We supply university labs, robot-football teams and event companies, which program the robots themselves.
They ask for a small two-legged humanoid robot that can be taught in class and can dance on a stage.

1. Volume: 1,000 a year.
2. It has 22 driven axes, five-fingered hands that needn't grip, and a stage costume with a hat.
3. Standing straight with its hat on, it is no taller than 1,100 mm. It weighs at most 22 kg, and one adult can carry it in one hand.
4. Each arm, held straight out, carries 0.5 kg fixed to the hand for as long as asked.
5. It walks, dances, and stands on one leg with its trunk upright. Knees bend at least 110 degrees, and arms lift sideways to at least 160.
6. Hips and knees reach 600 degrees a second, shoulders and elbows 900, and the neck 400.
7. It runs from its own 48 V pack for 1.3 hours at an average of 180 W. One person changes the pack within five minutes, using one hand tool.
8. It carries our customers' standard computer (12 V, 25 W) and stereo camera (lenses 64 mm apart, looking forward). A network cable with an RJ45 plug goes in from outside.
9. One button cuts power to all drives.
10. It works indoors, dry, at 10 to 35 °C, in costume.
11. Customers change a failed joint drive with hand tools.
12. Cost: 6,000 euros ex works at this volume.
13. The maker is a robot builder with its own machining and moulding shop. A mould may have one side action at most, and assembly is by hand with simple jigs.

# The design

**What dancing asks of the joints**

1. I aim for 19.6 kg and 950 mm without the hat, with six axes a leg, four an arm and two in the neck. About 2 kg lies below each knee and 3.8 kg below each hip roll axis.
   - Arm straight out: 0.5 × 9.81 × 0.346 for the load, plus 0.8 × 9.81 × 0.13 and 0.2 × 9.81 × 0.26 for the arm, is 3.2 N m at the shoulder.
   - Crouch with the shank leaning 50 degrees: the knee is 245 × sin 50 = 188 mm ahead of the ankle. On two legs each knee holds 15.6 × 9.81 / 2 × 0.188 = 14 N m; on one leg it holds 17.6 × 9.81 × 0.188 = 32 N m. The knee's 20 rated can't hold that for long, so the controller must limit the time.
   - One-leg stance: 15.8 kg hangs 119 mm inside the hip roll axis, which is 18.4 N m.

**One kind of drive, in three diameters**

2. Twenty limb axes use a coaxial module: short brushless motor, two planetary stages and a crossed roller bearing under the output flange. In the large motor (2.6 N m peak), one 5:1 stage would give 13 N m, too little for the knee. Three stages would cut 720 degrees a second to 144. Two stages, 25:1, give both torque and speed.

| Module | Across | Axes | Rated / peak, N m | Degrees/s |
|---|---|---|---|---|
| Large | 76 | hip pitch, knee | 20 / 60 | 720 |
| Long | 56 | hip roll | 20 / 60 | 690 |
| Medium | 56 | hip yaw, ankle | 10 / 30 | 1,030 |
| Small | 48 | arms | 4.3 / 14 | 1,030 |

   Torque is motor × ratio × 0.925; for the small one, 0.13 × 36 × 0.925 = 4.3 N m. The controller holds hip pitch and hip roll to 30 N m.

3. Hip roll is the hard choice. The medium module's 10 N m is far short of 18.4. The large one would hold it, but adds 0.22 kg a side in bought parts alone and a drum of at least 80 mm. I take the medium module with a stator 20 long instead of 10, for 10 × 20 / 10 = 20 N m rated; one 15 long would give only 15, and the stance would draw on its peak. With the medium winding it would reach only 1,030 × 10 / 20 = 515 degrees a second, so it has a quarter fewer turns, for 515 / 0.75 = 690. The 20 N m is under a tenth above an estimated 18.4, so the motor's heat in a long stance has to be tested. The controller stops the leg's swing back at 100 degrees, where the long drum still clears the jacket's hem by nearly 4 mm.

4. The cost aim rules out complete bought actuators for the limbs. We buy gear sets, motors and bearings, and turn the housings, flanges and shields ourselves. The neck needs little torque, so two bought servos of 2 N m serve there.

**Keeping weight out of the feet**

5. Two modules at the ankle would swing 437 mm below the hip. Stacked in the calf they lie 268 and 326 mm below it, with less than half the inertia. Their cranks and two links drive the heel: together they pitch the foot, and against each other they roll it.

6. With the foot square, pitch has 10 × 38.6 / 35.8 + 10 × 37.3 / 35.1 = 21 N m rated. Standing on the flat tread's front edge asks 19.6 × 9.81 × 0.083 = 16. In the deepest crouch I estimate only 14 rated, so there, on one leg, the controller must keep the weight within 14 / (19.6 × 9.81) = 73 mm of the ankle, except for moments.

7. The long link passes the lower module's housing, which a straight link would hit, so it bows forward by 24. At the corner of ankle travel it carries 1.4 kN. Bending and pull make about 325 MPa, which calls for 7075-T6, with a yield of about 500. Its fatigue life under repeated steps still has to be worked out.

**Metal inside, thin shells outside**

8. Limbs have milled aluminium frames under PC-ABS shells 2.2 thick. Shells that carried load would have to hold bearing seats in line after every fall. Die casting would need separate left and right dies for thigh and shank, for 1,000 pieces each, and would give up 7075's strength.

9. The forearm is the exception. Its loads are small, so its halves are glass-filled nylon, and the outer one is moulded round an aluminium hub that takes the elbow's torque.

10. The trunk is a box of laser-cut plates on a two-part milled pelvis. A milled trunk would turn most of a large block into chips. The plates stand 83 apart, and the 80 wide pack slides between them from behind onto a fixed socket.

11. The side plates run back into two ears with a 20 mm grip between them. A recess leaves the fingers 30 mm.

**Power, leads and heat under a jacket**

12. The pack feeds a 40 A main fuse, a switch that cuts all drives, and a fuse for each limb (15 A a leg, 7.5 A an arm) and the neck (3 A). Braking energy goes to a resistor from 58 V.

13. One lead carries 48 V and data from module to module: 4.5 across in the leg, 4 past the knee, 3.5 in the arm. It loops in the open at hips and shoulders, which gives slack for their whole travel. Plugs are screwed to the modules, so the contacts don't take the pull.

14. A 50 mm fan draws air from outside the shell, through side slots and a rubber duct, onto the computer's heat sink. The jacket hangs only a few millimetres off those slots, so the air has to come up under it. The jacket is open behind the grip and underneath, where the air leaves.

**Making**

- Module housings, flanges and shields: turned with their seats in one chucking, then drilled in jigs.
- Elbow idlers and grip: turned. Limb frames, hip and shoulder blocks, yokes, cranks, links, elbow hubs, toe and heel blocks, pelvis and neck bracket: milled. One pelvis half and one arm frame serve both sides when turned round.
- Trunk plates and foot plate: laser-cut and drilled in jigs. Head bracket: steel sheet, bent three times.
- Ankle cross, heel shaft and rotor shafts: 42CrMo4, turned, hardened and ground.
- Shells and covers: injection moulded with draft. Only the trunk's back shell needs a side core, for its panel.
- Soles, hands and fan duct: pressed rubber. Heat sink: sawn extrusion. Thermal pads: die-cut silicone. Circuit boards: FR4, to our own layout.
- Bought: motors, gear sets, bearings, neck servos, pack, computer, camera, microphones, fan, leads' plugs and costume.

**Assembly**

1. Build the twenty modules. The rotor's bearings are pressed on its shaft beforehand and slide into their seats, so no press force goes through the balls.
2. Build each foot and shank with its cranks and links, then the thigh, then the arms.
3. Fit the hip pitch modules and their plugs, then close the pelvis.
4. Build the plate frame with its boards, set it on the pelvis, and add deck, neck and front plate.
5. Close the trunk and slide in the pack. Hang the limbs, build the head, and dress the robot.

**Check against the brief**

1. Volume: jigs and simple moulds suit 1,000 a year.
2. Axes, hands, costume: met; 20 modules and 2 servos.
3. Height: met, about 975 mm with the hat. Mass: 19.6 kg is an estimate, against 22 allowed; a sum of all the pieces' weights has to confirm it. One-hand carrying: missed for large hands; the grip is only 83 long, narrow for a large hand, which could let the robot drop. Its ears must become pieces of their own, screwed outside the side plates so that they stand wider apart, and the recess and the jacket's opening must widen with them; how far has to be tried with large hands, and the arms' room behind the trunk has to be worked out with it.
4. Hand load: 3.2 N m against 4.3 rated at the shoulder; heating, and the sag of the rubber hand, to be tested.
5. Knee 127 and arm 185 degrees: met, though with the hat on an upright arm touches its felt brim. One-leg stance: 18.4 N m against 20 rated at the hip roll; heating in a long stance to be tested. Walking and dancing: to be tested.
6. Speeds: 690, 1,030 and 460 at 48 V by the drives' ratings; missed near the pack's end, since at 41 V they fall by 41 / 48 to 589, 880 and 393. The long and small motors need fewer turns, and the neck faster servos; to be tested under load.
7. Running time: 48 × 5 / 180 = 1.33 h on nominal capacity; missed, since 1.3 h takes 234 of the 240 Wh and the robot sits down at 41 V with more than 6 left. The pack needs 6 Ah, for 48 × 6 / 180 = 1.6 h, from denser cells, since its case has hardly any room to grow; its fit, weight, peak current and true running time have to be tested. Pack change: two screws with one key, but the jacket's back must be lifted first; time to be tested.
8. Computer, camera and RJ45: met; the 12 V supply gives 4 A, or 48 W, the lenses stand 64 mm apart, and the socket is in the back, where the jacket is open.
9. Power cut: met; the latching button opens the switch that feeds all limbs and the neck. There are no brakes, so the robot gives way and must be held. Each driver board stores enough charge to keep its motor's windings shorted for ten seconds when the supply goes, so that the joints give way slowly and don't go limp at once; whether the robot then sinks without toppling has to be tested.
10. Indoor use: temperature under the costume to be tested. There is no ingress rating.
11. Drive change: to be tested. Hip pitch is the slowest, since the pelvis has to be opened, and the elbow's idler bearing has to be drawn off.
12. Cost: not costed, so the 6,000 euros stay open until quotes for the bought parts and our shop's hours are added up. Shared modules, bought gear sets, laser-cut plates, passive hands and pieces that fit both sides serve it.
13. Shop limits: met; no mould has more than one side action.

I haven't put the 6 Ah pack, the wider handle and the faster drives into the model that follows. All three hold up its release.

design.py (build123d, millimetres) builds the pieces and their assembly, and ends with product, the parts list, where each made piece names the folder of its shop programs. Its other words: bodies: what moves as one, the first standing still; joins: how the copies of a body hold; joints: a tree, each at 0 in the pose drawn; loops: pins that close a linkage; couples: gears, screws, belts and cables; cables: drawn only; order: each copy with the way it comes from, and how far; show: about six seconds of the product at work; yearly: how many are made in a year; spec: the ratings, loads, sizes and flows of such a product; drives: what moves each axis; tools: tool points with their payload; balances: it walks, flies, swims or balances; tolerances: datums, sizes and fits that matter, by piece. Part 1 of 5:

FILE: design.py
"""In each link's frame X is forward, Y left and Z up, with legs straight and arms hanging."""

import math
from bisect import bisect
from collections import namedtuple
from functools import cache
from itertools import accumulate, groupby

from build123d import *


# ---------------------------------------------------------------- axes
SIDES = {"left": 1, "right": -1}
NECK_X, NECK_Z, NECK_RISE = 5.5, 215, 33  # yaw axis on the trunk, whose underside is z = 0; pitch axis above it
SHOULDER_Y, SHOULDER_Z = 90, 184.5  # output face of the shoulder pitch module
SHOULDER_REACH, SHOULDER_DROP, SHOULDER_AHEAD = 55, 13.5, 2.5  # roll axis from that face
TWIST_DROP, UPPER_ARM, FOREARM = 44.5, 121.5, 122
HIP_Y, HIP_Z = 58, -77  # output face of the hip pitch module
HIP_REACH, HIP_DROP = 38, 26  # roll axis from that face
YAW_AHEAD, YAW_DROP = 12, 48.5
KNEE_BACK, THIGH, SHANK, ANKLE_HEIGHT = 14, 117, 245, 38
RANGES = {"neck yaw": (-58, 58), "neck pitch": (-19, 49), "shoulder pitch": (-190, 70), "shoulder roll": (-5, 185), "arm twist": (-130, 130), "elbow": (0, 135),
          "hip pitch": (-171, 100), "hip roll": (-22, 89), "hip yaw": (-59, 59), "knee": (0, 127), "ankle pitch": (-50, 20), "ankle roll": (-20, 20)}

LEAN = (5, -3, 0)
POSE = {"neck yaw": 6, "neck pitch": -11,
        "right shoulder pitch": -25, "right shoulder roll": 2, "right arm twist": 3, "right elbow": 122,
        "left shoulder pitch": 40, "left shoulder roll": 5, "left arm twist": 12, "left elbow": 91,
        "right hip pitch": -20, "right hip roll": 8, "right hip yaw": 17, "right knee": 54, "right ankle pitch": -32, "right ankle roll": 0,
        "left hip pitch": -16, "left hip roll": 35, "left hip yaw": 52, "left knee": 45, "left ankle pitch": 4.9, "left ankle roll": -7}

# ---------------------------------------------------------------- screws and holes
PITCH = {2: 0.4, 2.5: 0.45, 3: 0.5, 4: 0.7, 5: 0.8}
CLEAR = {2: 2.4, 2.5: 2.9, 3: 3.4, 4: 4.5, 5: 5.5}
CAP_HEAD = {2: 3.8, 2.5: 4.5, 3: 5.5, 4: 7, 5: 8.5}
BUTTON_HEAD = {2.5: 4.7, 3: 5.7, 5: 9.5}
KEY = {2: 1.5, 2.5: 2, 3: 2.5, 4: 3, 5: 4}
SUNK_HEAD = 2.24  # ISO 10642 head, in diameters
TAPPING, PILOT = 2.9, 2.3  # screws for plastics, and their cored holes
SLIP, TIGHT = 0.02, -0.02  # reamed holes for pins
DIAMOND_SHANK, DIAMOND_GRIP, DIAMOND_LAND, DIAMOND_PLAY = 4, 0.01, 0.7, 0.04  # where holes are made in a jig, the second of two pins is a diamond pin
LEAD, PIN_LEAD, CORNER = 0.4, 0.3, 5.5  # lead-in chamfers; inside corners of milled pieces
GAP = 0.5  # between links that turn on each other

# ---------------------------------------------------------------- joint modules; z = 0 is the output face, the motor lies toward -z
Module = namedtuple("Module", "name size od bore race width collar thick face out_pcd out_m pin_pcd pin hold_m hold_l mount_pcd mount_m dowel stator air stack gear tie_pcd tie_m covers gears motor_rated motor_peak speed")
Gears = namedtuple("Gears", "sun ring first second first_face second_face")  # teeth, the same in both stages; then each stage's module and face width
# The case-hardened second suns bear 370, 360 and 400 MPa at their roots, at peak torque; the controller holds hip roll to 30 N m, so its sun bears 360 too
LARGE = Module("Large", "Large", 76, 30, 55, 10, 50, 7, 4.5, 40, 5, 20, 5, 4, 16, 66, 4, 4, 64, 44, 10, 13, 70, 3, (6, 0), Gears(16, 64, 0.6, 0.75, 3.2, 5.5), 0.87, 2.6, 720)
MEDIUM = Module("Medium", "Medium", 56, 25, 41, 8, 37, 6, 4.5, 30, 4, 16, 4, 3, 16, 49, 3, 3, 43, 27, 10, 13, 49, 3, (2, 20), Gears(12, 60, 0.5, 0.6, 2.7, 6.1), 0.3, 0.9, 1030)
SMALL = Module("Small", "Small", 48, 20, 31, 5, 29, 5, 3.5, 24, 3, 13, 3, 2.5, 12, 40, 3, 3, 36, 22, 10, 11, 42.5, 2.5, (2, 20), Gears(12, 60, 0.4, 0.45, 2.2, 4.6), 0.13, 0.42, 1030)
LONG = MEDIUM._replace(name="Long", stack=20, motor_rated=0.6, motor_peak=1.8, speed=690)  # hip roll, which carries the body on one leg
MODULES = (LARGE, MEDIUM, SMALL, LONG)
EFFICIENCY, POLES = 0.925, 14  # of two planetary stages; of the motors
PIN_OUT, SPIGOT_WALL, HOLD_THREAD = 3, 1.5, 5.5  # the carrier's two drive pins stand out of the flange as the link's dowels; four screws draw the carrier's stub into the flange's spigot, and clamp the inner ring
PIN_PLAY, PIN_POSITION = 0.03, 0.03  # of the drive pins' holes in the flange, which its spigot centres
DOWELS = {3: 8, 4: 10}  # diameter, length
RING_GRIP, RING_PIN, RING_PIN_L, RING_PIN_Z = 0.06, 3, 10, 2.3  # the ring gear is shrunk in against the outer ring and stays tight when hot; its pin holes are then drilled and reamed through the housing's
SHELF_PIN, SHELF_PIN_L, SHELF_PIN_IN = 3, 12, 4  # through the end shield, where a module stands on its back
GEAR_WALL, CARRIER_PLATE = 1.2, 1.5
WINDING, STATOR_Z = 2.5, 3
SHIELD, SHIELD_PILOT = 5, 1.5
JOURNAL, ROTOR_RACE, ROTOR_WIDTH, ROTOR_BORE, SHAFT_END, SHAFT_BORE = 6, 12, 3, 8, 5, 2.5  # ball bearings 6 x 12 x 3
BEARING_GRIP = 0.02  # bearings are light press fits, each against a shoulder
ROTOR_SEAT = ROTOR_RACE + 0.02  # the rotor's are pressed on its shaft; their outer rings slide in, wet with retaining compound, so that no force goes through the balls
ROTOR_FLOAT = 0.2  # the front bearing stops on its shoulder, and the rear one stands this far off the floor of its seat
FRONT_BEARING, ROTOR_COLLAR, SHAFT_TOP, PLANETS_Z = 0.4, 4.5, 0.9, GEAR_WALL + 0.2  # from the reducer's back
SUN_HUB = 8  # the large sun's teeth are wider than the bore in the ring gear's back wall: they begin level with the planets, on a hub that passes it
SUN_HEX, SUN_PILOT, SUN_SHANK, SPINDLE = 3.5, 3.6, 5, 1.5  # the sun's hexagon shank sits in the shaft's end
# The rotor's ring has the motor's poles: it gives its sensor 60 mT and the electrical angle within 10 degrees, and has no field on the axis, where the output's disc gives 85 mT
POLE_RING, POLE_BORE, OUTPUT_MAGNET, MAGNET_T, MAGNET_Z, ROTOR_SENSOR = 13.6, 8, 3, 1, 1.4, (-6.4, 3)
BOARD_D, BOARD_T, BOARD_SCREWS, CHIP_ROOM, PAD_T, PAD_FLATS = 34, 1.2, 27, 21, 0.3, 17.6
PHASE_PCD, PHASE_STEP, THERMISTOR_TURN = 29.2, 54, -18  # the motor's three leads and its thermistor's two come up through the end shield and are soldered in the board; they aren't drawn
LID_D, LID_H, LID_WALL, LID_GAP = 37, 6, 1.2, 0.5
SOCKET_W, SOCKET_FROM, SOCKET_TO, SOCKET_H = 12, 10, 18, 4.5
CONTACTS = {"VBAT": (3.8, 3), "GND": (0.2, 3), "CANH": (-2.4, 1.2), "CANL": (-4.2, 1.2)}  # x and diameter, in the socket, on its pads and on the plug
Plug = namedtuple("Plug", "name last screw end")  # moulded onto its leads and screwed to the end shield, which takes their pull; a limb's last one closes the CAN line
LEG_PLUG, ARM_PLUG, PLUG_FLOOR, PLUG_WAY = Plug("Leg plug", "Leg end plug", 23.2, 26.5), Plug("Arm plug", "Arm end plug", 21.3, 24.5), 3, 14.5
SERVO_D, SERVO_L, SERVO_FACE, SERVO_HUB, SERVO_PCD, SERVO_OUT_PCD = 44, 35, 3.5, 26, 36, 18  # neck servos

# ---------------------------------------------------------------- mouldings
DRAFT, WALL, CORE_DRAFT = 1.5, 2.2, 1.0
SEAM = 0.3  # each of two shells stands this far back from their parting, which leaves room for the gate's scar
SCAR = (4, 0.5)  # the relief in a face that lies close to another piece's gate: its width and depth
SHUT_OFF, COVE = 3, 1  # the lean of a mould's steel where it shuts on steel; the radius in inside corners
BOSS, INSERT_D, INSERT_L, PIN_DRAFT = 7.2, 4, 4, 0.7  # a boss for an M3 insert
WELL, WELL_BOSS = 6.2, 9.6  # the well for a screw's head, and the boss round that
Cup = namedtuple("Cup", "od length stand edge pcd screws m window")
HIP_CUP, SHOULDER_CUP = Cup(63, 51.5, 9, 5, LONG.tie_pcd, LONG.covers, 3, True), Cup(55, 43.5, 9, 3, SMALL.tie_pcd, SMALL.covers, 2.5, True)
KNEE_CUP, NECK_CUP = Cup(84, 15, 13, 4, LARGE.tie_pcd, LARGE.covers, 3, False), Cup(51, 39.5, 12.5, 3, SERVO_PCD, (2, 0), 3, True)

# ---------------------------------------------------------------- hips and shoulders; the origin is on the roll axis
Block = namedtuple("Block", "pitch roll reach drop back disc_d disc_t ring_d x0 x1 hollows")
HIP_BLOCK = Block(LARGE, LONG, HIP_REACH, HIP_DROP, 0, 58, 6, 63, -7.5, 7, ())
SHOULDER_BLOCK = Block(SMALL, SMALL, SHOULDER_REACH, SHOULDER_DROP, SHOULDER_AHEAD, 42, 15.5, 54, -6.5, -1.5, ((-28, 40, -12),))  # the hollow lets the raised arm's yoke pass
Yoke = namedtuple("Yoke", "module x cheek hub ahead drop base base_d well face rows")
HIP_YOKE = Yoke(MEDIUM, HIP_BLOCK.x1 + GAP, 10, 20, YAW_AHEAD, YAW_DROP, 11, 70, 38.5, 37, ((-27, 27, 34.5, 3.5), (10, 27.5, 35.5, 3.2), (28, 31, 36.5, 2.5), (48, 35, 39, 2.1)))
SHOULDER_YOKE = Yoke(SMALL, SHOULDER_BLOCK.x1 + GAP, 5, 16.5, 0, TWIST_DROP, 11.5, 56, 30.5, 22, ((-23, 23, 26, 3.6), (8, 23.5, 26, 3.3), (26, 26, 26, 2.5), (44, 28, 27.5, 2)))
COWL_SLANT, SPOKE = 14, 7
RING_W, RING_T = 2.7, 1.5  # the orange rings
CAP_D, CAP_SPIGOT, CAP_DEPTH = HIP_YOKE.well, 35.5, 5

# ---------------------------------------------------------------- thigh; rows are (depth under the yaw seam, half width, height over the seam between the shells, fullness)
THIGH_FRONT = ((GAP, 35, 35, 2), (30, 35.5, 38, 2.1), (60, 36, 42, 2.6), (90, 36, 46, 3.5), (159, 36, 48, 4.5))
THIGH_BACK = ((GAP, 35, 35, 2), (30, 35.5, 32.5, 2), (60, 36, 30, 2.3), (80, 36, 30.5, 3), (98, 36, 40.5, 5.5), (159, 36, 41.8, 7.5))
FLUTE, FLUTE_ALONG, FLUTE_ACROSS = 2.4, (62, 30), (0.6, 0.16)  # the blend down each flank: its depth, then its middle and spread down the thigh, and in parts of the height
KNEE_R, KNEE_Y, KNEE_WINDOW, KNEE_PLATE = 42, 27, 44, 42
KNEE_LAND = ((22.1, -140), (22.1, -132.5), (25.3, -124, 30), (29.3, -103), (33, -90), (40, -90), (40, -140))  # (y, z): blunts the windows' front edge, where it runs out into the skin
KNEE_RING, KNEE_BLEND, KNEE_BLEND_Y, KNEE_NOTCHES = 39.4, 3.2, 3.5, (90, 202, 338)
SHELF, THIGH_WEB, THIGH_SCREW_Y, THIGH_SCREW_Z = 8, 8, 9, -66.6

# ---------------------------------------------------------------- shank; the origin is on the knee's axis
CALF_UPPER, CALF_LOWER, CALF_R, CALF_Y = (-3, -76), (-12, -134.5), 31.5, 17.5  # the two ankle modules, and their output faces
CALF_SCREWS, CALF_GROOVE, POST = ((-25, 9.5), (-25, -9.5)), (-19, 11), 6.4  # the groove's floor and width
COVER_Y, COVER_DEPTH = 39.5, 4.7
LEVER_T, LEVER_R, TEARDROP_R, TEARDROP_H = 7.5, 27, 32, 5.5
LEVER_WAIST, LEVER_NOSE, LEVER_END, CRANK_ROOM = (-58.8, -35, -36), (8, -47.5, 3.5), 186, 21.5  # the waist clears the folded thigh, the nose the raised crank
TEARDROP_SCREWS = ((0, -22.5), (0, 22.5))
COLUMN, FORK, FORK_SLOT, FORK_DEPTH = 10, 16, 10.5, 23
GUARD = ((10, 38, 55, 3.3), (45, 39.5, 59, 3.4), (90, 39.5, 57, 3.5), (130, 38, 53, 3.4), (170, 30, 41, 3), (200, 22, 29, 3), (222, 19.5, 21, 3))
GUARD_EDGE = ((75, -11.5), (49, -13, 14), (35, -36, 20), (47, -128, 110), (8, -224), (75, -224))
GUARD_SCREWS = (-195, -210)
CRANK, CRANK_T, CRANK_TIP = 38, 5, 6.5
HEEL = (-37, 12)  # the links' lower balls, from the ankle
LONG_LINK, SHORT_LINK = (169.2, 24), (110, 13)  # length between the balls, bow
LINK_T, LINK_W, LINK_EYE = 6, 11, 9.5
BALL_D, BALL_L, BALL_NECK, BALL_RACE, BALL_WIDTH = 11, 9, 7, 14, 4.5  # spherical plain bearing, bore 5
BALL_SEAT, BALL_LIP = BALL_RACE - 0.04, 12.8
LINK_Y = CALF_Y + CRANK_T + BALL_L / 2

# ---------------------------------------------------------------- foot; the origin is where the ankle's axes cross
PIVOT, BUSH_OD, BUSH_L, BUSH_FLANGE, BUSH_WALL = 8, 10, 5.5, 15, 1
CROSS_R, CROSS_L = 11.5, 10
PLATE_TOP, PLATE_T, SOLE_TOP, SOLE_RIM = -26, 5, -22, -14
SOLE = ((-62, -33.5, 28), (55, -38.5, 300), (116, -37, 15), (116, 37, 15), (55, 38.5, 300), (-62, 33.5, 28))
PLATE = ((-55, -28, 22), (55, -32, 300), (88, -31, 8), (88, 31, 8), (55, 32, 300), (-55, 28, 22))
SHOE = ((-58, 30, 37, 3), (-22, 31, 32, 3), (15, 33, 26, 2.8), (50, 35.5, 16.5, 2.6), (85, 35.5, 10, 3), (113, 34, 7, 4))
SHOE_LAND = ((-15, 23.5), (0, 22.6), (16, 20.1), (27, 18))  # (x, y): blunts the collar's inner edge
SHOE_SCREWS, TOE_SCREWS, HEEL_SCREWS = ((-16, -23.2), (-16, 23.2), (66, 0)), ((14.5, -8), (14.5, 8)), ((-24, 0), (-36, 0))
FOOT_DOWELS, HEEL_W, HEEL_COLLAR = ((14.5, 0), (-14.5, 0)), 16, (10.5, 2.5)  # a dowel under each bush
VAMP, VAMP_SEAM = ((30, -21), (92, -25, 18), (92, 25, 18), (30, 21)), (2, 0.6)  # the seam round the instep: its line, width and depth
TREAD_PITCH, TREAD_W, TREAD_DEPTH, TOE_SPRING = 12, 4, 3, 7

# ---------------------------------------------------------------- arm
ARM = ((GAP, 28, 28, 2), (25, 28.5, 28.5, 2.1), (50, 28, 27.2, 2.4), (76, 25.5, 20, 3.2), (102, 25.5, 15, 4))
ARM_WEB, ARM_WEB_Y, ARM_WEB_OUT, ARM_SCREW_Y, ARM_SCREW_Z = 5, 16, 18, 8, -66
ELBOW_Y, ELBOW_R = 26, 26.5
IDLER, IDLER_RACE, IDLER_WIDTH = 10, 15, 4  # ball bearing 6700
HUB_R, HUB_LOBE, HUB_LOBE_PCD, HUB_T, HUB_EDGE = 13, 5.5, 30, 4, 0.8  # the metal hub in the forearm's cheek
FOREARM_ROWS = ((-27, -27, 27, 33, 6), (12, -26, 26, 33, 5.5), (40, -22, 18, 29, 3.4), (70, -19, 18, 21.5, 2.4), (100, -16.5, 16.5, 16, 2), (FOREARM, -16, 16, 14.5, 2))  # depth, back, front, half width, fullness
FOREARM_SCREWS, FOREARM_EXTRA, ELBOW_CAP = (62, 112), 1.3, 36
FOREARM_GATE = 15.2  # at the wrist: on the outer half this far forward, on the inner one back
PALM = ((0, 0, 16, 14), (12, 0, 19.5, 13), (28, 1, 26, 12), (44, 0, 28.5, 10), (54, 0, 28, 7.5), (58, 0, 25, 4))  # depth under the wrist, ahead, radii
FINGERS = (((18, 44), (22, 97), 6.6), ((6, 44), (8, 104), 6.6), ((-6, 44), (-7, 99), 6.4), ((-18, 42), (-21, 86), 6), ((12, 16), (40, 60), 8))  # root, tip, radius; the thumb last
CURL, TANG = 12, (15, 9, 17)

# ---------------------------------------------------------------- trunk
PELVIS, PELVIS_CORNER, PELVIS_Y, PELVIS_TUBE, PELVIS_SCREWS = 90, 33, 34, 81, 92
WAIST_X, WAIST_Y, WAIST_SCREWS = 22, 24, (14, 14)
WAIST_HOLE, WAIST_HOLE_Z, PELVIS_DOWELS = 16, -20, 83
APRON, APRON_Y = 48.5, 35.5
APRON_SCREW = (11, 17)  # underneath
BASE_Z, FRAME_T, FRAME_FRONT, FRAME_BACK, THIN_T = 4, 6, 40, -45, 3
CHEST = ((-4, 79, 64, 5), (80, 86, 67, 5), (160, 92.5, 69, 4.5), (198, 92.5, 69, 4), (215, 87, 67, 3.6), (225, 70, 62, 3), (231, 46, 54, 2.6))  # height, half width, half depth, fullness
CHEST_SIDE = ((-2, 0), (90, 2), (90, 106), (49, 222, 14), (-2, 228))
BACK_SIDE = ((-2, 0), (90, 2), (90, 150), (54, 223, 22), (-2, 228))
TRUNK_WALL, ARMHOLE, COLLAR_D, COLLAR_BORE, COLLAR_TOP = 2.5, 50, 90, 81, 230
CHEST_SCREWS, BACK_SCREWS = [(y, z) for y in (-30, 30) for z in (30, 140)], (125, 161)
LEAD_Y = 60  # where the legs' leads leave the trunk
GROMMET, GROMMET_X, GROMMET_SLIT = 10, -28, 4.5  # the leads are laid in through the slit
VENTS, LIGHT_Z, SPEAKER_Z = (94, 102, 110, 118, 126), 209, 86
PANEL, PANEL_DEPTH, PANEL_DOTS = (36, 38, 5, -26, 61), 0.7, ((-35, 62, 10), (-15, 61, 3.5))  # the service panel in the right flank, and its two bosses; it doesn't open
BACK_VENTS, FLOOR_VENTS = (184, 192, 200), 72  # the air's ways out, where the jacket is open
GRIP_AT, GRIP_D, GRIP_ROOM = (-89, 208), 20, (-48.5, 173)  # the floor and lower edge of the recess that leaves the fingers 30
BUTTONS, BUTTON_Z, BUTTON_X, ETHERNET_Z = (-28.5, -9.5, 9.5, 28.5), 158, -67, 131
BATTERY, BATTERY_BACK, BATTERY_FRONT = (80, 102), -66, 28  # width, height
DOCK_Z, DOCK_SCREWS, DOCK_NOSE = 42, 25, (14, 6.4, 6.5)  # the XT60 panel socket that the battery slides into
BOARD_W, POWER_W, POWER_H, CONTROL_H, POWER_Z, CONTROL_Z, BOARD_EDGE, SPACER = 70, 96, 62, 52, 53, 118, 4, 5
POWER_PLUGS = {"battery": (-38, -12), "right leg": (40, -20), "left leg": (40, -9.5), "left arm": (40, 1), "right arm": (40, 11.5), "neck": (41.5, 22), "computer": (-21.5, 26.6), "control": (3, 26), "button": (-42, 26),
               "brake": (20.5, 25)}
POWER_HEADERS = {"battery": "Battery plug", "right leg": "Six-way plug", "left leg": "Six-way plug", "left arm": "Four-way plug", "right arm": "Four-way plug", "neck": "Four-way plug", "computer": "Two-way plug", "brake": "Brake plug"}
POWER_SPACER, HEADER_H, MATED_H, XT60 = 3, 9.9, 17.6, (15.6, 8.2, -9, 22)  # Micro-Fit 3.0, alone and with its plug; the lying XT60 pair's width, height and ends
VH_PITCH, VH_H = 3.96, 16.5  # JST VH with its plug in: the brake resistor's lead fits no other header
VH_PIN, VH_PINS = 1.7, tuple((POWER_PLUGS["brake"][0] + k * VH_PITCH / 2, POWER_PLUGS["brake"][1] + 0.55) for k in (-1, 1))
XT60_PIN, XT60_PINS = 2.8, tuple((POWER_PLUGS["battery"][0] + k * 3.6, POWER_PLUGS["battery"][1] - 7.1) for k in (-1, 1))
FUSES = {"right leg": 15, "left leg": 15, "left arm": 7.5, "right arm": 7.5, "neck": 3}  # amperes
BRAKE_Z, BRAKE_HOLES = 130, ((-9.2, -9.9), (9.2, 9.9))  # the brake resistor, on the front plate
CONTROL_PLUGS = {"power": (4, -21), "computer": (-29, 0), "buttons": (29, 6), "light": (-12, 21)}
HEADERS, PORTS = {"fan": -18, "speaker": 0, "power": 18}, {"ethernet": -18.5, "head": -1, "control": 16}  # along the computer's upper edge, and its lower one
COMPUTER_T, CHIP, CHIP_PAD, SINK_H, SINK_BASE, FIN, FIN_PITCH = 8, (68, 46), 0.5, 9.5, 2.5, 1, 2.6
FAN, FAN_T, FAN_PITCH, DUCT_WALL, DUCT_GRIP, DUCT_RISE = 50, 10, 40, 2, 5, (1.6, 6)  # the duct rises to the shell's wall, more at the top

# ---------------------------------------------------------------- head; the origin is on the neck's pitch axis
HEAD_X, HEAD_WALL, FACE_T = 4, 3, 1.5
HEAD_FRONT = ((14, 72, 82, 3), (84, 74, 86, 2.9), (150, 73, 80, 2.4))
HEAD_BACK = ((14, 72, 54, 2.2), (84, 74, 58, 2.2), (150, 73, 57, 2.2))
HEAD_ENDS = dict(start=(62, "dome"), end=(62, "dome"))
FACE = ((-44, 32, 16), (44, 32, 16), (63, 62, 60), (62, 100, 14), (0, 116, 170), (-62, 100, 14), (-63, 62, 60))
FACE_APEX, FACE_GATE = (-10, 0, 108.5), 110  # the point toward which the visor's edge leans, and the height of its gate
EYE_Y, EYE_Z, EYE_D, EAR_Y, EAR_Z, CROWN_D, CROWN_Z = 32, 68, 15, 72, 80, 54, 139.5
BROW, BROW_W = ((-22, 129), (0, 126), (22, 129)), 2.6  # the light's arc over the visor, as a groove
NECK_Y, NECK_BASE, NECK_D = 23, 6, 51
BRACKET_Z, BRACKET_FRONT, BRACKET_BACK, BRACKET_W, BEND_R = 48, 46, -28, 17, 3
MIC_D, MIC_SCREWS, MIC_PCD = 46, 22, 36

# ---------------------------------------------------------------- costume
HAT_AT = Location((16, 0, 75), (-5, -17, 0))
FELT, SWEATBAND = 2.5, (38, 43)
HAT_CROWN = ((-3, 86, 87, 0), (15, 87, 85, 0), (35, 86, 80, 1), (55, 81, 71, 8), (72, 73, 61, 10), (82, 64, 52, 3), (88, 53, 41, 0), (90, 36, 26, 0))  # height, radii, pinch
HAT_BRIM = ((78, 2), (90, 0), (101, -5), (115, -9.5), (126, -8))  # radius, height
COLLAR_PLANE = Plane(Location((10, 0, 228), (0, 11, 0)))
JACKET, JACKET_R, JACKET_HEM, CLOTH = ((72, 90), (73, 97)), 30, -5, 1.5
WELT, WELT_W, WELT_X, TIE_BAR_Z = 1, 4, 16, 96  # the stitched seams at sides and shoulders, and the tie's bar


# ---------------------------------------------------------------- ways of drawing

ADD, CUT, KEEP, NEW = Mode.ADD, Mode.SUBTRACT, Mode.INTERSECT, Mode.PRIVATE
X, Y, Z = (1, 0, 0), (0, 1, 0), (0, 0, 1)


def along(at, way, x_dir=None):
    """The plane at a point whose normal is way."""
    return Plane(at, x_dir=x_dir or (Y if abs(way[0]) > 0.9 else X), z_dir=way)


def ring_of(pcd, count=4, start=45):
    """Points on a pitch circle."""
    return [(pcd / 2 * math.cos(a), pcd / 2 * math.sin(a)) for a in (math.radians(start + 360 * k / count) for k in range(count))]


def turned(profile, plane=Plane.XY):
    """The solid of a closed (radius, height) profile about the plane's normal."""
    rim = Wire.make_polygon([(r, 0, z) for r, z in profile])
    return Solid.revolve(Face(rim), 360, Axis.Z).moved(plane.location)


def rod(d, a, b, plane=Plane.XY, draft=0.0):
    """A round from a to b along the plane's normal, d across at a; with draft it narrows toward b."""
    return turned([(0, a), (d / 2, a), (d / 2 - abs(b - a) * math.tan(math.radians(draft)), b), (0, b)], plane)


def brick(x0, x1, y0, y1, z0, z1):
    x0, x1, y0, y1, z0, z1 = *sorted((x0, x1)), *sorted((y0, y1)), *sorted((z0, z1))
    return Solid.make_box(x1 - x0, y1 - y0, z1 - z0, Plane((x0, y0, z0)))


def outline(corners):
    """A face through corners (u, v) or (u, v, radius), each rounded by its radius."""
    points, edges, ends = [Vector(c[0], c[1]) for c in corners], [], []
    for k, c in enumerate(corners):
        p, r = points[k], c[2] if len(c) > 2 else 0
        a, b = (points[k - 1] - p).normalized(), (points[(k + 1) % len(points)] - p).normalized()
        angle = math.acos(max(-1, min(1, a.dot(b)))) / 2
        ends.append((p + a * (r / math.tan(angle)), p + b * (r / math.tan(angle))))
        if r:
            edges.append(Edge.make_three_point_arc(ends[-1][0], p + (a + b).normalized() * (r / math.sin(angle) - r), ends[-1][1]))
    edges += [Edge.make_line(a[1], b[0]) for a, b in zip(ends, ends[1:] + ends[:1]) if (a[1] - b[0]).length > 1e-6]
    face = Face(Wire(edges))
    return face if face.normal_at().Z > 0 else -face


def belt(circles):
    """The face inside a taut line round circles (u, v, radius), given anticlockwise; a negative radius is a hollow that the line runs into."""
    runs = []
    for (x0, y0, r0), (x1, y1, r1) in zip(circles, circles[1:] + circles[:1]):
        a = math.atan2(y1 - y0, x1 - x0) - math.acos(round((r0 - r1) / math.hypot(x1 - x0, y1 - y0), 12))
        runs.append((Vector(x0 + r0 * math.cos(a), y0 + r0 * math.sin(a)), Vector(x1 + r1 * math.cos(a), y1 + r1 * math.sin(a)), Vector(-math.sin(a), math.cos(a))))
    edges = []
    for (a, b, way), (c, *_) in zip(runs, runs[1:] + runs[:1]):
        edges += ([Edge.make_line(a, b)] if (b - a).length > 1e-6 else []) + ([Edge.make_tangent_arc(b, way, c)] if (c - b).length > 1e-6 else [])
    face = Face(Wire(edges))
    return face if face.normal_at().Z > 0 else -face


def blended(*faces, radius=CORNER):
    """Faces joined into one, with a cutter's radius in the corners where they meet."""
    face = faces[0].fuse(*faces[1:]).clean().faces()[0]
    corners = [v for v in face.vertices() if sum(any(e.distance_to(v) < 1e-4 for e in f.edges()) for f in faces) > 1]
    face = face.fillet_2d(radius, corners)
    return face if face.normal_at().Z > 0 else -face


def slab(face, a, b, plane=Plane.XY):
    """A flat sketch extruded from a to b along the plane's normal."""
    return Solid.extrude(face.moved(plane.offset(a).location), plane.z_dir * (b - a))


def side_slab(face, y0, y1):
    """A sketch in (x, z), extruded from y0 to y1."""
    return slab(face, -y0, -y1, Plane.XZ)


def front_slab(face, x0, x1):
    """A sketch in (y, z), extruded from x0 to x1."""
    return slab(face, x0, x1, Plane.YZ)


def bell(at, middle, spread):
    return math.exp(-((at - middle) / spread) ** 2)


def section(x, y0, y1, high, n, low, slope, spans=12, slant=0.0, dent=0.0):
    """An arch across X at x: from y0 to y1 on the parting at low, up to high. n: 2 an ellipse, 3 full, 6 nearly square. Its sides lean in by slope, the draft, and its plane by slant; dent hollows them."""
    y, wide, lean = (y0 + y1) / 2, (y1 - y0) / 2, min(slope * (high - low), 0.3 * (y1 - y0))
    fine = []
    for k in range(401):
        c, rise = math.cos(k * math.pi / 400), math.sin(k * math.pi / 400) ** (2 / n) if 0 < k < 400 else 0
        fine.append((x, y + (wide - lean * rise - dent * bell(rise, *FLUTE_ACROSS)) * math.copysign(abs(c) ** (2 / n), c), low + (high - low) * rise))
    run = [0, *accumulate(math.dist(a, b) for a, b in zip(fine, fine[1:]))]
    spots = [(bisect(run, s := run[-1] * k / spans) - 1, s) for k in range(1, spans)]
    points = [fine[0], *(tuple(a + (b - a) * (s - run[i]) / (run[i + 1] - run[i]) for a, b in zip(fine[i], fine[i + 1])) for i, s in spots), fine[-1]]
    ways = [Vector(0, -lean, way * (high - low)).normalized() * (run[-1] / spans) for way in (1, -1)]
    points, ways = [Vector(u + slant * (w - low), v, w) for u, v, w in points], [w + Vector(slant * w.Z, 0, 0) for w in ways]
    return Wire([Edge.make_spline(points, ways, parameters=list(range(spans + 1)), scale=False), Edge.make_line(fine[-1], fine[0])])


def rounded(row, depth, how, tilt):
    """Rows that close an end over depth: a "dome", or a barrel about "y" or "z"."""
    x, y0, y1, high, n, low = row
    y, out = (y0 + y1) / 2, []
    for f in (0.06, 0.12, 0.2, 0.3, 0.4, 0.5, 0.6, 0.7, 0.8, 0.87, 0.93, 0.97, 0.99, 1):
        fy, fz = {"dome": (f, f), "y": (1, f), "z": (f, 1 - (1 - f) ** 4 * 1.15)}[how]
        out.append((x + depth * (0.97 * (1 - math.sqrt(1 - f * f)) + 0.03 * f), y + (y0 - y) * fy, y + (y1 - y) * fy, low + (high - low) * fz, n, low))
    return out


def even(rows, count):
    """Rows at even steps, on curves that pass through the given ones and never overshoot them."""
    steps = [math.hypot(b[0] - a[0], max(abs(v - u) for u, v in zip(a[1:4], b[1:4]))) for a, b in zip(rows, rows[1:])]
    rates = [[(v - u) / h for u, v in zip(a, b)] for a, b, h in zip(rows, rows[1:], steps)]
    slopes = [rates[0], *([2 * p * q / (p + q) if p * q > 0 else 0 for p, q in zip(a, b)] for a, b in zip(rates, rates[1:])), rates[-1]]
    out = []
    for i in range(count):
        s, k = i * sum(steps) / (count - 1), 0
        while k < len(steps) - 1 and s > steps[k]:
            s, k = s - steps[k], k + 1
        t, h = s / steps[k], steps[k]
        out.append([(1 + 2 * t) * (1 - t) ** 2 * a + t * (1 - t) ** 2 * h * p + t * t * (3 - 2 * t) * b + t * t * (t - 1) * h * q for a, b, p, q in zip(rows[k], rows[k + 1], slopes[k], slopes[k + 1])])
    return out


def half(rows, at, wall=0.0, start=None, end=None, tilt=0.0, count=18, spans=12, flute=0.0):
    """One half of a smooth body, lofted along the plane's X through rows (x, y0, y1, height, n) or (x, half width, height, n), standing on the parting z = tilt * x.
    start, end: (depth, "dome", "y" or "z") closes that end. With wall: the room inside, which runs 1 past the parting and past an open end. flute: the depth of a hollow in each flank."""
    rows = [(*(r if len(r) == 5 else (r[0], -r[1], *r[1:])), 0) for r in rows]
    if wall:
        rate = lambda k, i: (rows[min(k + 1, len(rows) - 1)][i] - rows[max(k - 1, 0)][i]) / (rows[min(k + 1, len(rows) - 1)][0] - rows[max(k - 1, 0)][0])
        rows = [(r[0], *(r[i] + wall * math.hypot(1, rate(k, i)) * (1 if i == 1 else -1) for i in (1, 2, 3)), *r[4:]) for k, r in enumerate(rows)]
    for way, how in ((1, start), (-1, end)):
        first, rest = (rows[0], rows[1:]) if way > 0 else (rows[-1], rows[-2::-1])
        first = (first[0] + way * (wall if how else -bool(wall)), *first[1:])
        rows = ((rounded(first, way * (how[0] - wall), how[1], tilt) if how else [first]) + rest)[::way]
    rows = even(rows, count)
    near = [(rows[max(k - 1, 0)], rows[min(k + 1, len(rows) - 1)]) for k in range(len(rows))]
    steep = [min(math.hypot(1, max(abs(b[1] - a[1]), abs(b[2] - a[2])) / (b[0] - a[0])), 4) for a, b in near]
    slants = [math.tan(math.radians(PIN_DRAFT)) * ((k == 0 and not start) - (k == count - 1 and not end)) for k in range(count)]  # an open end has draft too
    wires = [section(x, y0, y1, high + tilt * x, n, tilt * x - bool(wall), math.tan(math.radians(DRAFT)) * s, spans, slant, flute * bell(x, *FLUTE_ALONG)) for (x, y0, y1, high, n, _), s, slant in zip(rows, steep, slants)]
    return Solid.make_loft([w.moved(at.location) for w in wires])


def ovals(rows, at=Plane.XY, ruled=False):
    """A solid through ellipses (height, x, y, x radius, y radius) along the plane's normal."""
    wires = []
    for z, x, y, a, b in rows:
        points = [Vector(x + a * math.cos(k * math.pi / 6), y + b * math.sin(k * math.pi / 6), z) for k in range(12)]
        wires.append(Wire([Edge.make_spline(points, periodic=True, parameters=list(range(13)))]).moved(at.location))
    return Solid.make_loft(wires, ruled)


def bored(d, depth, blind=False):
    """A drilled or reamed hole going down from z = 0; a blind one ends in the drill's point."""
    return turned([(0, 0), (d / 2, 0), (d / 2, -depth), (0, -depth - 0.3 * d * blind)])


def reamed(d, depth, blind=False):
    """A hole for a pin or bush, with a lead-in."""
    return turned([(0, 0), (d / 2 + PIN_LEAD, 0), (d / 2, -PIN_LEAD), (d / 2, -depth), (0, -depth - 0.3 * d * blind)])


def tapped(m, depth):
    """A blind thread, with the core drill's run-on."""
    core, deep = round((m - PITCH[m]) / 2, 3), depth + 3 * PITCH[m]
    return turned([(0, 0), (m / 2, 0), (m / 2, -depth), (core, -depth), (core, -deep), (0, -deep - 0.6 * core)])


def sunk(m, depth):
    """A clearance hole with the countersink of ISO 10642."""
    head, r = SUNK_HEAD * m / 2, CLEAR[m] / 2
    return turned([(0, 0), (head, 0), (r, r - head), (r, -depth), (0, -depth)])


def drill(tool, plane, points):
    """Cuts the tool from the piece in hand at these points of a plane, whose normal points out of the metal."""
    add([tool.moved(plane.location * Pos(*p)) for p in points], mode=CUT)


def seat(d, depth, through=None, length=0):
    """A bore with a lead-in, going down from z = 0, and a narrower hole on through its floor."""
    floor = [(through / 2, -depth), (through / 2, -length), (0, -length)] if through else [(0, -depth)]
    return turned([(0, 0), (d / 2 + LEAD, 0), (d / 2, -LEAD), (d / 2, -depth), *floor])


def post(d, plane, length):
    """A moulded boss or core: d across on the plane, growing with draft along its normal."""
    return rod(d, 0, length, plane, -CORE_DRAFT)


def pin(d, plane, length):
    """A core pin: d across on the plane, narrowing along its normal."""
    return rod(d, 0, length, plane, PIN_DRAFT)


def boss(plane, length, hole=INSERT_D, across=BOSS):
    """A boss that is cored down to the wall."""
    near, far = math.tan(math.radians(PIN_DRAFT)) * length, math.tan(math.radians(CORE_DRAFT)) * length
    return turned([(hole / 2, 0), (across / 2, 0), (across / 2 + far, length), (hole / 2 - near, length)], plane)


def wedge(width, height, length, plane, draft=3):
    """A drafted core for a notch or window, centred on the plane and narrowing along its normal."""
    less = 2 * length * math.tan(math.radians(draft))
    return Solid.make_loft([Wire.make_rect(width, height, plane), Wire.make_rect(width - less, height - less, plane.offset(length))], True)


def round_rect(width, height, radius, u=0, v=0):
    return outline([(u + a * width / 2, v + b * height / 2, radius) for a, b in ((-1, -1), (1, -1), (1, 1), (-1, 1))])


def seam(x=0):
    return brick(x - SEAM, x + SEAM, -300, 300, -300, 300)


def moulded(skin, room):
    """A moulding is its skin less the room that the core fills."""
    with BuildPart() as piece:
        add(skin)
        add(room, mode=CUT)
    return piece.part


def handed(shape, side):
    return shape if side > 0 else mirror(shape, Plane.XZ)


# ---------------------------------------------------------------- standard parts


def make_screw(standard, m, length):
    r, tip = m / 2, 0.12 * m
    if standard == "ISO4762":
        top, head = m, [(CAP_HEAD[m] / 2, 0), (CAP_HEAD[m] / 2, 0.9 * m), (CAP_HEAD[m] / 2 - 0.1 * m, m)]
    elif standard == "ISO10642":
        top, head = 0, [(SUNK_HEAD * r, 0)]
    elif standard == "ISO7380":
        top, head = 0.55 * m, [(BUTTON_HEAD[m] / 2, 0), (BUTTON_HEAD[m] / 2, 0.08 * m), (0.86 * m, 0.22 * m), (0.4 * m, 0.55 * m)]
    else:
        top, head = 0.83 * m, [(0.95 * m, 0), (0.95 * m, 0.48 * m), (0.62 * m, 0.83 * m)]
    point = [(0.1 * m, -length), (r, 0.8 * m - length)] if standard == "TAPPING" else [(r - tip, -length), (r, tip - length)]
    with BuildPart() as screw:
        add(turned([(0, -length), *point, (r, -0.62 * m if standard == "ISO10642" else 0), *head, (0, top)]))
        with BuildSketch(Plane.XY.offset(top)):
            if standard == "TAPPING":
                Rectangle(m, 0.7)
                Rectangle(0.7, m)
            else:
                RegularPolygon(KEY[m] / 2 if standard == "ISO4762" else 0.31 * m, 6, major_radius=False)
        extrude(amount=-0.44 * m, mode=CUT)
    return screw.part


def make_bearing_ring(bore, od, width, outer):
    """One ring of a rolling bearing, from z = 0 down."""
    r, ridge = (bore + od) / 4 + (0.03 if outer else -0.03), (od - bore) / 10
    way = [(r, 0), (r, ridge - width / 2), (r + ridge, -width / 2), (r, -ridge - width / 2), (r, -width)]
    edge, lead = (od / 2, -0.2) if outer else (bore / 2, 0.2)
    with BuildPart() as ring:
        add(turned([*way, (edge + lead, -width), (edge, 0.2 - width), (edge, -0.2), (edge + lead, 0)]))
    return ring.part


def make_washer_shape(od, bore, height):
    """Spacers, magnets and other plain rings, standing on z = 0."""
    with BuildPart() as ring:
        with BuildSketch():
            Circle(od / 2)
            if bore:
                Circle(bore / 2, mode=CUT)
        extrude(amount=height)
    return ring.part


def make_insert():
    with BuildPart() as insert:
        add(turned([(1.5, 0), (INSERT_D / 2, 0), (INSERT_D / 2, -INSERT_L), (1.5, -INSERT_L)]))
    return insert.part


def make_bush():
    """A wrapped bush, oversize as sold."""
    with BuildPart() as bush:
        add(turned([(PIVOT / 2 + 0.02, BUSH_WALL), (BUSH_FLANGE / 2, BUSH_WALL), (BUSH_FLANGE / 2, 0), (BUSH_OD / 2 + 0.025, 0), (BUSH_OD / 2 + 0.025, BUSH_WALL + 0.6 - BUSH_L), (BUSH_OD / 2 - 0.2, BUSH_WALL - BUSH_L), (PIVOT / 2 + 0.02, BUSH_WALL - BUSH_L)]))
    return bush.part


def make_dowel(d, length):
    with BuildPart() as dowel:
        Cylinder(d / 2, length, align=(Align.CENTER, Align.CENTER, Align.MIN))
        chamfer(dowel.edges().filter_by(GeomType.CIRCLE), 0.1 * d)
    return dowel.part


def make_diamond_pin(d, length):
    """Round in its seat, p6; above that it is relieved along x, the line to its fellow, and bears on two lands: it takes up 0.11 either way."""
    r, land, waist = (d - DIAMOND_PLAY) / 2, DIAMOND_LAND / 2, 0.375 * d
    tip = math.sqrt(r ** 2 - land ** 2) * waist / (waist - land)
    with BuildPart() as pin:
        add(make_dowel(d + DIAMOND_GRIP, length))
        with BuildSketch(Plane.XY.offset(DIAMOND_SHANK)):
            Circle(d)
            add(Circle(r, mode=NEW) & Polygon((waist, 0), (0, tip), (-waist, 0), (0, -tip), align=None, mode=NEW), mode=CUT)
        extrude(amount=length, mode=CUT)
    return pin.part


def make_link_ball():
    with BuildPart() as ball:
        Sphere(BALL_D / 2)
        Cylinder(BALL_NECK / 2, BALL_L)
        Cylinder(2.52, 2 * BALL_D, mode=CUT)
        Box(2 * BALL_D, 2 * BALL_D, BALL_L, mode=KEEP)
    return ball.part


def make_link_race():
    with BuildPart() as race:
        Cylinder(BALL_RACE / 2, BALL_WIDTH)
        chamfer(race.edges().filter_by(GeomType.CIRCLE), 0.3)
        Sphere(BALL_D / 2 + 0.03, mode=CUT)
    return race.part


# ---------------------------------------------------------------- joint modules
Levels = namedtuple("Levels", "front rear gear end back lid")
PHASE_HOLES = [ring_of(PHASE_PCD, 1, k * PHASE_STEP - 90)[0] for k in (-1, 0, 1)]


THERMISTOR_HOLE = ring_of(PHASE_PCD, 1, THERMISTOR_TURN)[0]


def levels(m):
    """Heights of the output bearing's faces, the reducer's back, the housing's end, the end shield's back and the lid's."""
    front = -m.thick - GAP
    gear = front - m.width - m.gear
    back = gear - m.stack - 2 * STATOR_Z - SHIELD
    return Levels(front, front - m.width, gear, back + SHIELD - SHIELD_PILOT, back, back - LID_H)


def level(z, way=1):
    return along((0, 0, z), (0, 0, way))


def ratio(m):
    return round((1 + m.gears.ring / m.gears.sun) ** 2)


def plug_of(m):
    return ARM_PLUG if m is SMALL else LEG_PLUG


def stub(m):
    """Radius and top of the carrier's stub."""
    return m.bore / 2 - SPIGOT_WALL, HOLD_THREAD - m.hold_l


def hold_screws(m):
    """With the two drive pins they fill a circle of six."""
    return ring_of(m.pin_pcd, 2, 30) + ring_of(m.pin_pcd, 2, -30)


def ring_pins(m):
    """Planes round the housing, facing out, where the ring gear's pins go in."""
    return [along((x, y, levels(m).gear + RING_PIN_Z), (x, y, 0), Z) for x, y in ring_of(m.od, 3, 90)]


def housing_profile(m):
    z, od, lip, ring, stator, race = levels(m), m.od / 2 - 0.02, m.collar / 2 + 0.3, (m.stator - 1 - RING_GRIP) / 2, m.stator / 2 + 0.02, (m.race - BEARING_GRIP) / 2
    lead = [(race + 0.3, z.rear + 0.1), (race, z.rear + 0.4)] if ring - race > 1 else [(race, z.rear + 0.1 + ring - race)]
    return [(lip, -m.face), (od - LEAD, -m.face), (od, -m.face - LEAD), (od, z.end + LEAD), (od - LEAD, z.end), (stator + LEAD, z.end), (stator, z.end + LEAD), (stator, z.gear - STATOR_Z), (ring + 0.15, z.gear - STATOR_Z),
            (ring, z.gear - STATOR_Z + 0.5), (ring, z.rear + 0.1), *lead, (race, z.front), (lip, z.front)]


def make_housing(m, through=False):
    """It is screwed and dowelled by its face; or, with through holes, it stands on its back and is screwed down from the face."""
    z = levels(m)
    with BuildPart() as housing:
        add(turned(housing_profile(m)))
        if through:
            drill(bored(CLEAR[m.tie_m], -z.end), Plane.XY, ring_of(m.tie_pcd))
            drill(reamed(SHELF_PIN + TIGHT, SHELF_PIN_IN + 1, True), level(z.end, -1), ring_of(m.tie_pcd, 2, 0))
        else:
            drill(tapped(m.mount_m, 9.5), level(-m.face), ring_of(m.mount_pcd))
            drill(tapped(m.tie_m, 8.5), level(z.end, -1), ring_of(m.tie_pcd))
            drill(reamed(m.dowel + TIGHT, GAP + DOWELS[m.dowel] - m.face + 1, True), level(-m.face), ring_of(m.mount_pcd, 2, 90))
        for plane in ring_pins(m):
            drill(bored(RING_PIN + TIGHT, RING_PIN_L), plane, [(0, 0)])
    return housing.part


def flange_profile(m):
    z, r, spigot, (pilot, top) = levels(m), m.collar / 2, (m.bore + BEARING_GRIP) / 2, stub(m)
    end, floor = z.rear + 0.2, top + 0.2
    return [(0, 0), (r - LEAD, 0), (r, -LEAD), (r, -m.thick), (spigot + 1.5, -m.thick), (spigot + 1.5, z.front), (spigot, z.front), (spigot, end + LEAD), (spigot - LEAD, end),
            (pilot + LEAD, end), (pilot + 0.01, end + LEAD), (pilot + 0.01, floor), (0, floor)]


def make_flange(m):
    with BuildPart() as flange:
        add(turned(flange_profile(m)))
        drill(bored(m.out_m, m.thick + GAP), Plane.XY, ring_of(m.out_pcd))
        drill(bored(m.pin + PIN_PLAY, -levels(m).rear), Plane.XY, ring_of(m.pin_pcd, 2, 90))
        drill(sunk(m.hold_m, -levels(m).rear), Plane.XY, hold_screws(m))
    return flange.part


def shield_profile(m):
    """z = 0 is its back; the board lies on a pad in a shallow recess there."""
    r, pilot, face, nose, room = m.od / 2 - 0.02, m.stator / 2, SHIELD - SHIELD_PILOT, SHIELD + 2, MAGNET_Z + MAGNET_T + 0.7
    floor = nose - ROTOR_WIDTH
    return [(CHIP_ROOM / 2, PAD_T), (BOARD_D / 2 + 0.2, PAD_T), (BOARD_D / 2 + 0.2, 0), (r - LEAD, 0), (r, LEAD), (r, face), (pilot, face), (pilot, SHIELD - LEAD), (pilot - LEAD, SHIELD), (8.5, SHIELD), (8.5, nose), (ROTOR_RACE / 2 + 0.3, nose), (ROTOR_SEAT / 2, nose - 0.3),
            (ROTOR_SEAT / 2, floor), (5.25, floor), (5.25, room), (CHIP_ROOM / 2, room)]


def make_shield(m):
    back = level(0, -1)
    with BuildPart() as shield:
        add(turned(shield_profile(m)))
        drill(bored(CLEAR[m.tie_m], SHIELD), back, ring_of(m.tie_pcd))
        drill(bored(m.tie_m, SHIELD), back, ring_of(m.tie_pcd, *m.covers))  # for a cover
        if m is not LARGE:
            drill(bored(SHELF_PIN + SLIP, SHIELD), back, ring_of(m.tie_pcd, 2, 0))
        drill(bored(2, SHIELD), back, [*ring_of(BOARD_SCREWS, 2, 0), (0, -plug_of(m).screw)])
        drill(bored(3.4, SHIELD), back, [(-x, -y) for x, y in PHASE_HOLES])
        drill(bored(2.4, SHIELD), back, [(-THERMISTOR_HOLE[0], -THERMISTOR_HOLE[1])])
    return shield.part

def shaft_profile(stack, stock=0.0):
    """z = 0 is the reducer's back; stock is left on the seats for grinding."""
    bore, end, journal, rotor = SHAFT_BORE / 2, SHAFT_END / 2 + stock, JOURNAL / 2 + 0.004 + stock, ROTOR_BORE / 2 - 0.015 + stock
    front, rear, floor = FRONT_BEARING - ROTOR_WIDTH, -STATOR_Z - stack - 1, SHAFT_TOP - SUN_SHANK - 1.5
    shoulder = rear + ROTOR_FLOAT
    return [(SUN_PILOT / 2, SHAFT_TOP), (journal - 0.3, SHAFT_TOP), (journal, SHAFT_TOP - 0.3), (journal, front), (3.75, front), (3.75, -STATOR_Z - 0.2), (4.9, -STATOR_Z - 0.2), (4.9, -ROTOR_COLLAR), (rotor, -ROTOR_COLLAR),
            (rotor, shoulder + 0.4), (rotor - 0.4, shoulder), (journal, shoulder), (journal, rear - 2.9), (journal - 0.3, rear - 3.2), (end, rear - 3.2), (end, rear - 4.1), (end - 0.2, rear - 4.3), (bore, rear - 4.3), (bore, floor), (SUN_PILOT / 2, floor)]


def make_rotor_shaft(stack):
    with BuildPart() as shaft:
        add(turned(shaft_profile(stack)))
        with BuildSketch(Plane.XY.offset(SHAFT_TOP)):
            RegularPolygon(SUN_HEX / 2, 6, major_radius=False)
        extrude(amount=-SUN_SHANK, mode=CUT)
    return shaft.part


def sun_tip(m):
    return m.gears.first * (m.gears.sun + 2.8)


def make_sun(m):
    """z = 0 is the reducer's back."""
    foot, top = PLANETS_Z if m is LARGE else SHAFT_TOP, PLANETS_Z + m.gears.first_face
    with BuildPart() as sun:
        add(rod(sun_tip(m), foot, top))
        if m is LARGE:
            add(rod(SUN_HUB, SHAFT_TOP, foot))
        with BuildSketch(Plane.XY.offset(SHAFT_TOP)):
            RegularPolygon(SUN_HEX / 2 - 0.02, 6, major_radius=False)
        extrude(amount=0.3 - SUN_SHANK)
        drill(bored(SPINDLE + 0.3, top + SUN_SHANK), level(top), [(0, 0)])
    return sun.part


def stages(m):
    """The root radii of the ring's two sets of teeth, and the height where the second begins."""
    g = m.gears
    return g.first * (g.ring + 2.5) / 2, g.second * (g.ring + 2.5) / 2, levels(m).rear - CARRIER_PLATE - g.second_face


def make_reducer_ring(m):
    z, r, (first, second, step), boss_end = levels(m), m.stator / 2 - 0.5, stages(m), levels(m).gear + FRONT_BEARING - ROTOR_WIDTH
    with BuildPart() as ring:
        add(turned([(second, z.rear), (r - 0.3, z.rear), (r, z.rear - 0.3), (r, z.gear), (7.5, z.gear), (7.5, boss_end), (ROTOR_SEAT / 2, boss_end), (ROTOR_SEAT / 2, z.gear + FRONT_BEARING), (5.25, z.gear + FRONT_BEARING),
                    (5.25, z.gear + GEAR_WALL), (first, z.gear + GEAR_WALL), (first, step), (second, step)]))
        for plane in ring_pins(m):
            drill(bored(RING_PIN + TIGHT, RING_PIN_L + 0.2), plane, [(0, 0)])
    return ring.part


def make_reducer_carrier(m):
    """Both carriers with their planets and the second sun, as one solid"""
    z, (first, second, step), (pilot, top), room = levels(m), stages(m), stub(m), sun_tip(m) / 2 + 0.3
    planets, tip = z.gear + PLANETS_Z, z.back + MAGNET_Z + MAGNET_T
    with BuildPart() as carrier:
        add(turned([(0, top), (pilot - 0.3, top), (pilot, top - 0.3), (pilot, z.rear), (m.bore / 2 + 1.5, z.rear), (m.bore / 2 + 1.5, z.rear - 0.5), (second - 0.3, z.rear - 0.5), (second - 0.3, step + 0.2), (first - 0.3, step + 0.2),
                    (first - 0.3, planets), (room, planets), (room, planets + m.gears.first_face + 0.2), (SPINDLE / 2, planets + m.gears.first_face + 0.2), (SPINDLE / 2, tip), (0, tip)]))  # its spindle carries the output encoder's magnet through the rotor
        with Locations(*ring_of(m.pin_pcd, 2, 90)):
            add(turned([(0, top), (m.pin / 2, top), (m.pin / 2, PIN_OUT - LEAD), (m.pin / 2 - LEAD, PIN_OUT), (0, PIN_OUT)]))
        drill(bored(m.hold_m, HOLD_THREAD + 0.7), level(top), hold_screws(m))
    return carrier.part


def make_rotor(m):
    """z = 0 is the reducer's back."""
    r, bore, end = m.air / 2 - 0.5, ROTOR_BORE / 2, -STATOR_Z - m.stack
    with BuildPart() as rotor:
        add(turned([(5.2, -STATOR_Z), (r, -STATOR_Z), (r, end), (bore, end), (bore, -ROTOR_COLLAR), (5.2, -ROTOR_COLLAR)]))
    return rotor.part


def make_pole_ring():
    """The magnet on its brass hub; z = 0 is the end shield's back."""
    r, back, bore, top = POLE_RING / 2, MAGNET_Z + MAGNET_T, SHAFT_END / 2 + 0.02, SHIELD - 1.2
    with BuildPart() as ring:
        add(turned([(POLE_BORE / 2, MAGNET_Z), (r, MAGNET_Z), (r, back + 0.4), (4.5, back + 0.4), (4.5, top), (bore, top), (bore, back + 0.3), (POLE_BORE / 2, back + 0.3)]))
    return ring.part


def make_stator(m):
    """z = 0 is the reducer's back."""
    r, bore, a, b = m.stator / 2, m.air / 2, -STATOR_Z, -STATOR_Z - m.stack
    with BuildPart() as stator:
        add(turned([(bore, a), (bore + 0.8, a), (bore + 1.3, a + WINDING), (r - 2.1, a + WINDING), (r - 1.6, a), (r, a), (r, b), (r - 1.6, b), (r - 2.1, b - WINDING), (bore + 1.3, b - WINDING), (bore + 0.8, b), (bore, b)]))
    return stator.part


def make_driver_board():
    with BuildPart() as board:
        with BuildSketch():
            Circle(BOARD_D / 2)
            with Locations(*ring_of(BOARD_SCREWS, 2, 0)):
                Circle(1.1, mode=CUT)
        extrude(amount=BOARD_T)
    return board.part


def make_thermal_pad():
    """It insulates the board from the end shield, and leads the bridge's heat into it."""
    with BuildPart() as pad:
        with BuildSketch():
            Circle(BOARD_D / 2)
            add(Circle(CHIP_ROOM / 2, mode=NEW) & Rectangle(PAD_FLATS, CHIP_ROOM, mode=NEW), mode=CUT)
            with PolarLocations(BOARD_SCREWS / 2 + 3, 2):
                SlotOverall(8.8, 3.2, mode=CUT)
            with PolarLocations(PHASE_PCD / 2 + 3, 3, -90 - PHASE_STEP, 2 * PHASE_STEP, endpoint=True):
                SlotOverall(7.8, 3.2, mode=CUT)
            with PolarLocations(PHASE_PCD / 2 + 3, 1, THERMISTOR_TURN):
                SlotOverall(8.6, 1.8, mode=CUT)
        extrude(amount=PAD_T)
    return pad.part


def make_drive_socket():
    with BuildPart() as socket:
        with BuildSketch(Plane.XZ.offset(-SOCKET_FROM)):
            add(outline([(-SOCKET_W / 2, 0), (SOCKET_W / 2, 0), (SOCKET_W / 2, SOCKET_H - 1.5), (SOCKET_W / 2 - 1.5, SOCKET_H), (-SOCKET_W / 2, SOCKET_H)]))  # one corner off: keyed
        extrude(amount=SOCKET_FROM - SOCKET_TO)
        for x, d in CONTACTS.values():
            drill(bored(d, 5), along((0, SOCKET_TO, SOCKET_H / 2), Y), [(x, 0)])
    return socket.part


def make_plug(p):
    """In the socket's frame; it lies on the end shield."""
    with BuildPart() as plug:
        add(slab(outline([(-SOCKET_W / 2, SOCKET_TO), (SOCKET_W / 2, SOCKET_TO), (SOCKET_W / 2, p.end, 3), (-SOCKET_W / 2, p.end, 3)]), -BOARD_T, SOCKET_H))
        add([rod(d - 0.04, -4.5, 0, along((x, SOCKET_TO, SOCKET_H / 2), Y)) for x, d in CONTACTS.values()])
        drill(seat(4.2, SOCKET_H + BOARD_T - PLUG_FLOOR, 2.2, SOCKET_H + BOARD_T), level(SOCKET_H), [(0, p.screw)])
    return plug.part


@cache
def lid_skin():
    """z = 0 is its rim, which stands clear of the end shield and leaves room for the gate's scar."""
    with BuildPart() as skin:
        add(rod(LID_D, 0, LID_H - LID_GAP, draft=CORE_DRAFT))
        fillet(skin.edges().sort_by(Axis.Z)[-1], 0.8)
        drill(sunk(2, 0.5 * (SUNK_HEAD * 2 - CLEAR[2]) + 0.01), level(LID_H - LID_GAP), ring_of(BOARD_SCREWS, 2, 0))
    return skin.part


@cache
def lid_room():
    with BuildPart() as room:
        add(rod(LID_D - 2 * LID_WALL, -1, LID_H - LID_GAP - LID_WALL, draft=PIN_DRAFT))
        add([post(4.6, along((*p, BOARD_T - LID_GAP), Z), LID_H) for p in ring_of(BOARD_SCREWS, 2, 0)], mode=CUT)
        add([rod(CLEAR[2], 0, LID_H, along((*p, 0), Z)) for p in ring_of(BOARD_SCREWS, 2, 0)])
        add(wedge(SOCKET_W + 1.6, 14.2, LID_H + 2, along((0, SOCKET_FROM + 6.3, -1), Z), SHUT_OFF))
    return room.part


def make_lid():
    return moulded(lid_skin(), lid_room())


def make_servo_case():
    with BuildPart() as case:
        add(rod(SERVO_D, -SERVO_FACE - SERVO_L, -SERVO_FACE))
        chamfer(case.edges().filter_by(GeomType.CIRCLE), LEAD)
        drill(bored(SERVO_HUB + 0.1, 6), level(-SERVO_FACE), [(0, 0)])
        drill(bored(3, 7), level(-SERVO_FACE), ring_of(SERVO_PCD))
        drill(bored(3, 7), level(-SERVO_FACE - SERVO_L, -1), ring_of(SERVO_PCD, 2, 0))
        add(brick(-5, 5, 12, SERVO_D, -SERVO_FACE - SERVO_L, -SERVO_FACE - SERVO_L + 4), mode=CUT)  # its socket
    return case.part


def make_servo_output():
    with BuildPart() as output:
        add(rod(SERVO_HUB, -SERVO_FACE - 5.9, 0))
        drill(bored(3, 7), Plane.XY, ring_of(SERVO_OUT_PCD))
    return output.part


def out_holes(m, plane, thick, countersunk=True, blind=False, turn=90):
    """The holes by which a link sits on a module's output flange; the plane lies on the flange and faces it."""
    drill(sunk(m.out_m, thick) if countersunk else bored(CLEAR[m.out_m], thick), flipped(plane, thick), ring_of(m.out_pcd))
    drill(reamed(m.pin + SLIP, PIN_OUT + 1.5 if blind else thick, blind), plane, ring_of(m.pin_pcd, 2, turn))


def flipped(plane, depth):
    """The plane on the far side of a wall of this depth."""
    return Plane(plane.origin - plane.z_dir * depth, x_dir=plane.x_dir, z_dir=-plane.z_dir)


def module_seat(m, plane, depth, screws=4):
    """The pocket, collar hole, screw holes and dowel holes for a module that is held by its face; the plane is the module's own, and depth is from there to the pocket's mouth."""
    mouth = flipped(plane, depth)
    if depth > m.face:
        drill(seat(m.od + 0.02, depth - m.face, m.collar + 1, depth), mouth, [(0, 0)])
    else:
        drill(bored(m.collar + 1, depth), mouth, [(0, 0)])
    drill(sunk(m.mount_m, m.face - GAP), plane.offset(-GAP), ring_of(m.mount_pcd)[:screws])
    drill(bored(m.dowel + SLIP, m.face - GAP), plane.offset(-GAP), ring_of(m.mount_pcd, 2, 90))


# ---------------------------------------------------------------- drum covers and trim


@cache
def cup_skin(c):
    """z = 0 is its rim."""
    with BuildPart() as skin:
        add(rod(c.od, 0, c.length, draft=0.7))
        fillet(skin.edges().sort_by(Axis.Z)[-1], c.edge)
        if c.window:  # for the lead and its plug
            add(wedge(15, 24, 10, along((0, c.od / 2, c.length + 1), (0, 0, -1))), mode=CUT)
    return skin.part
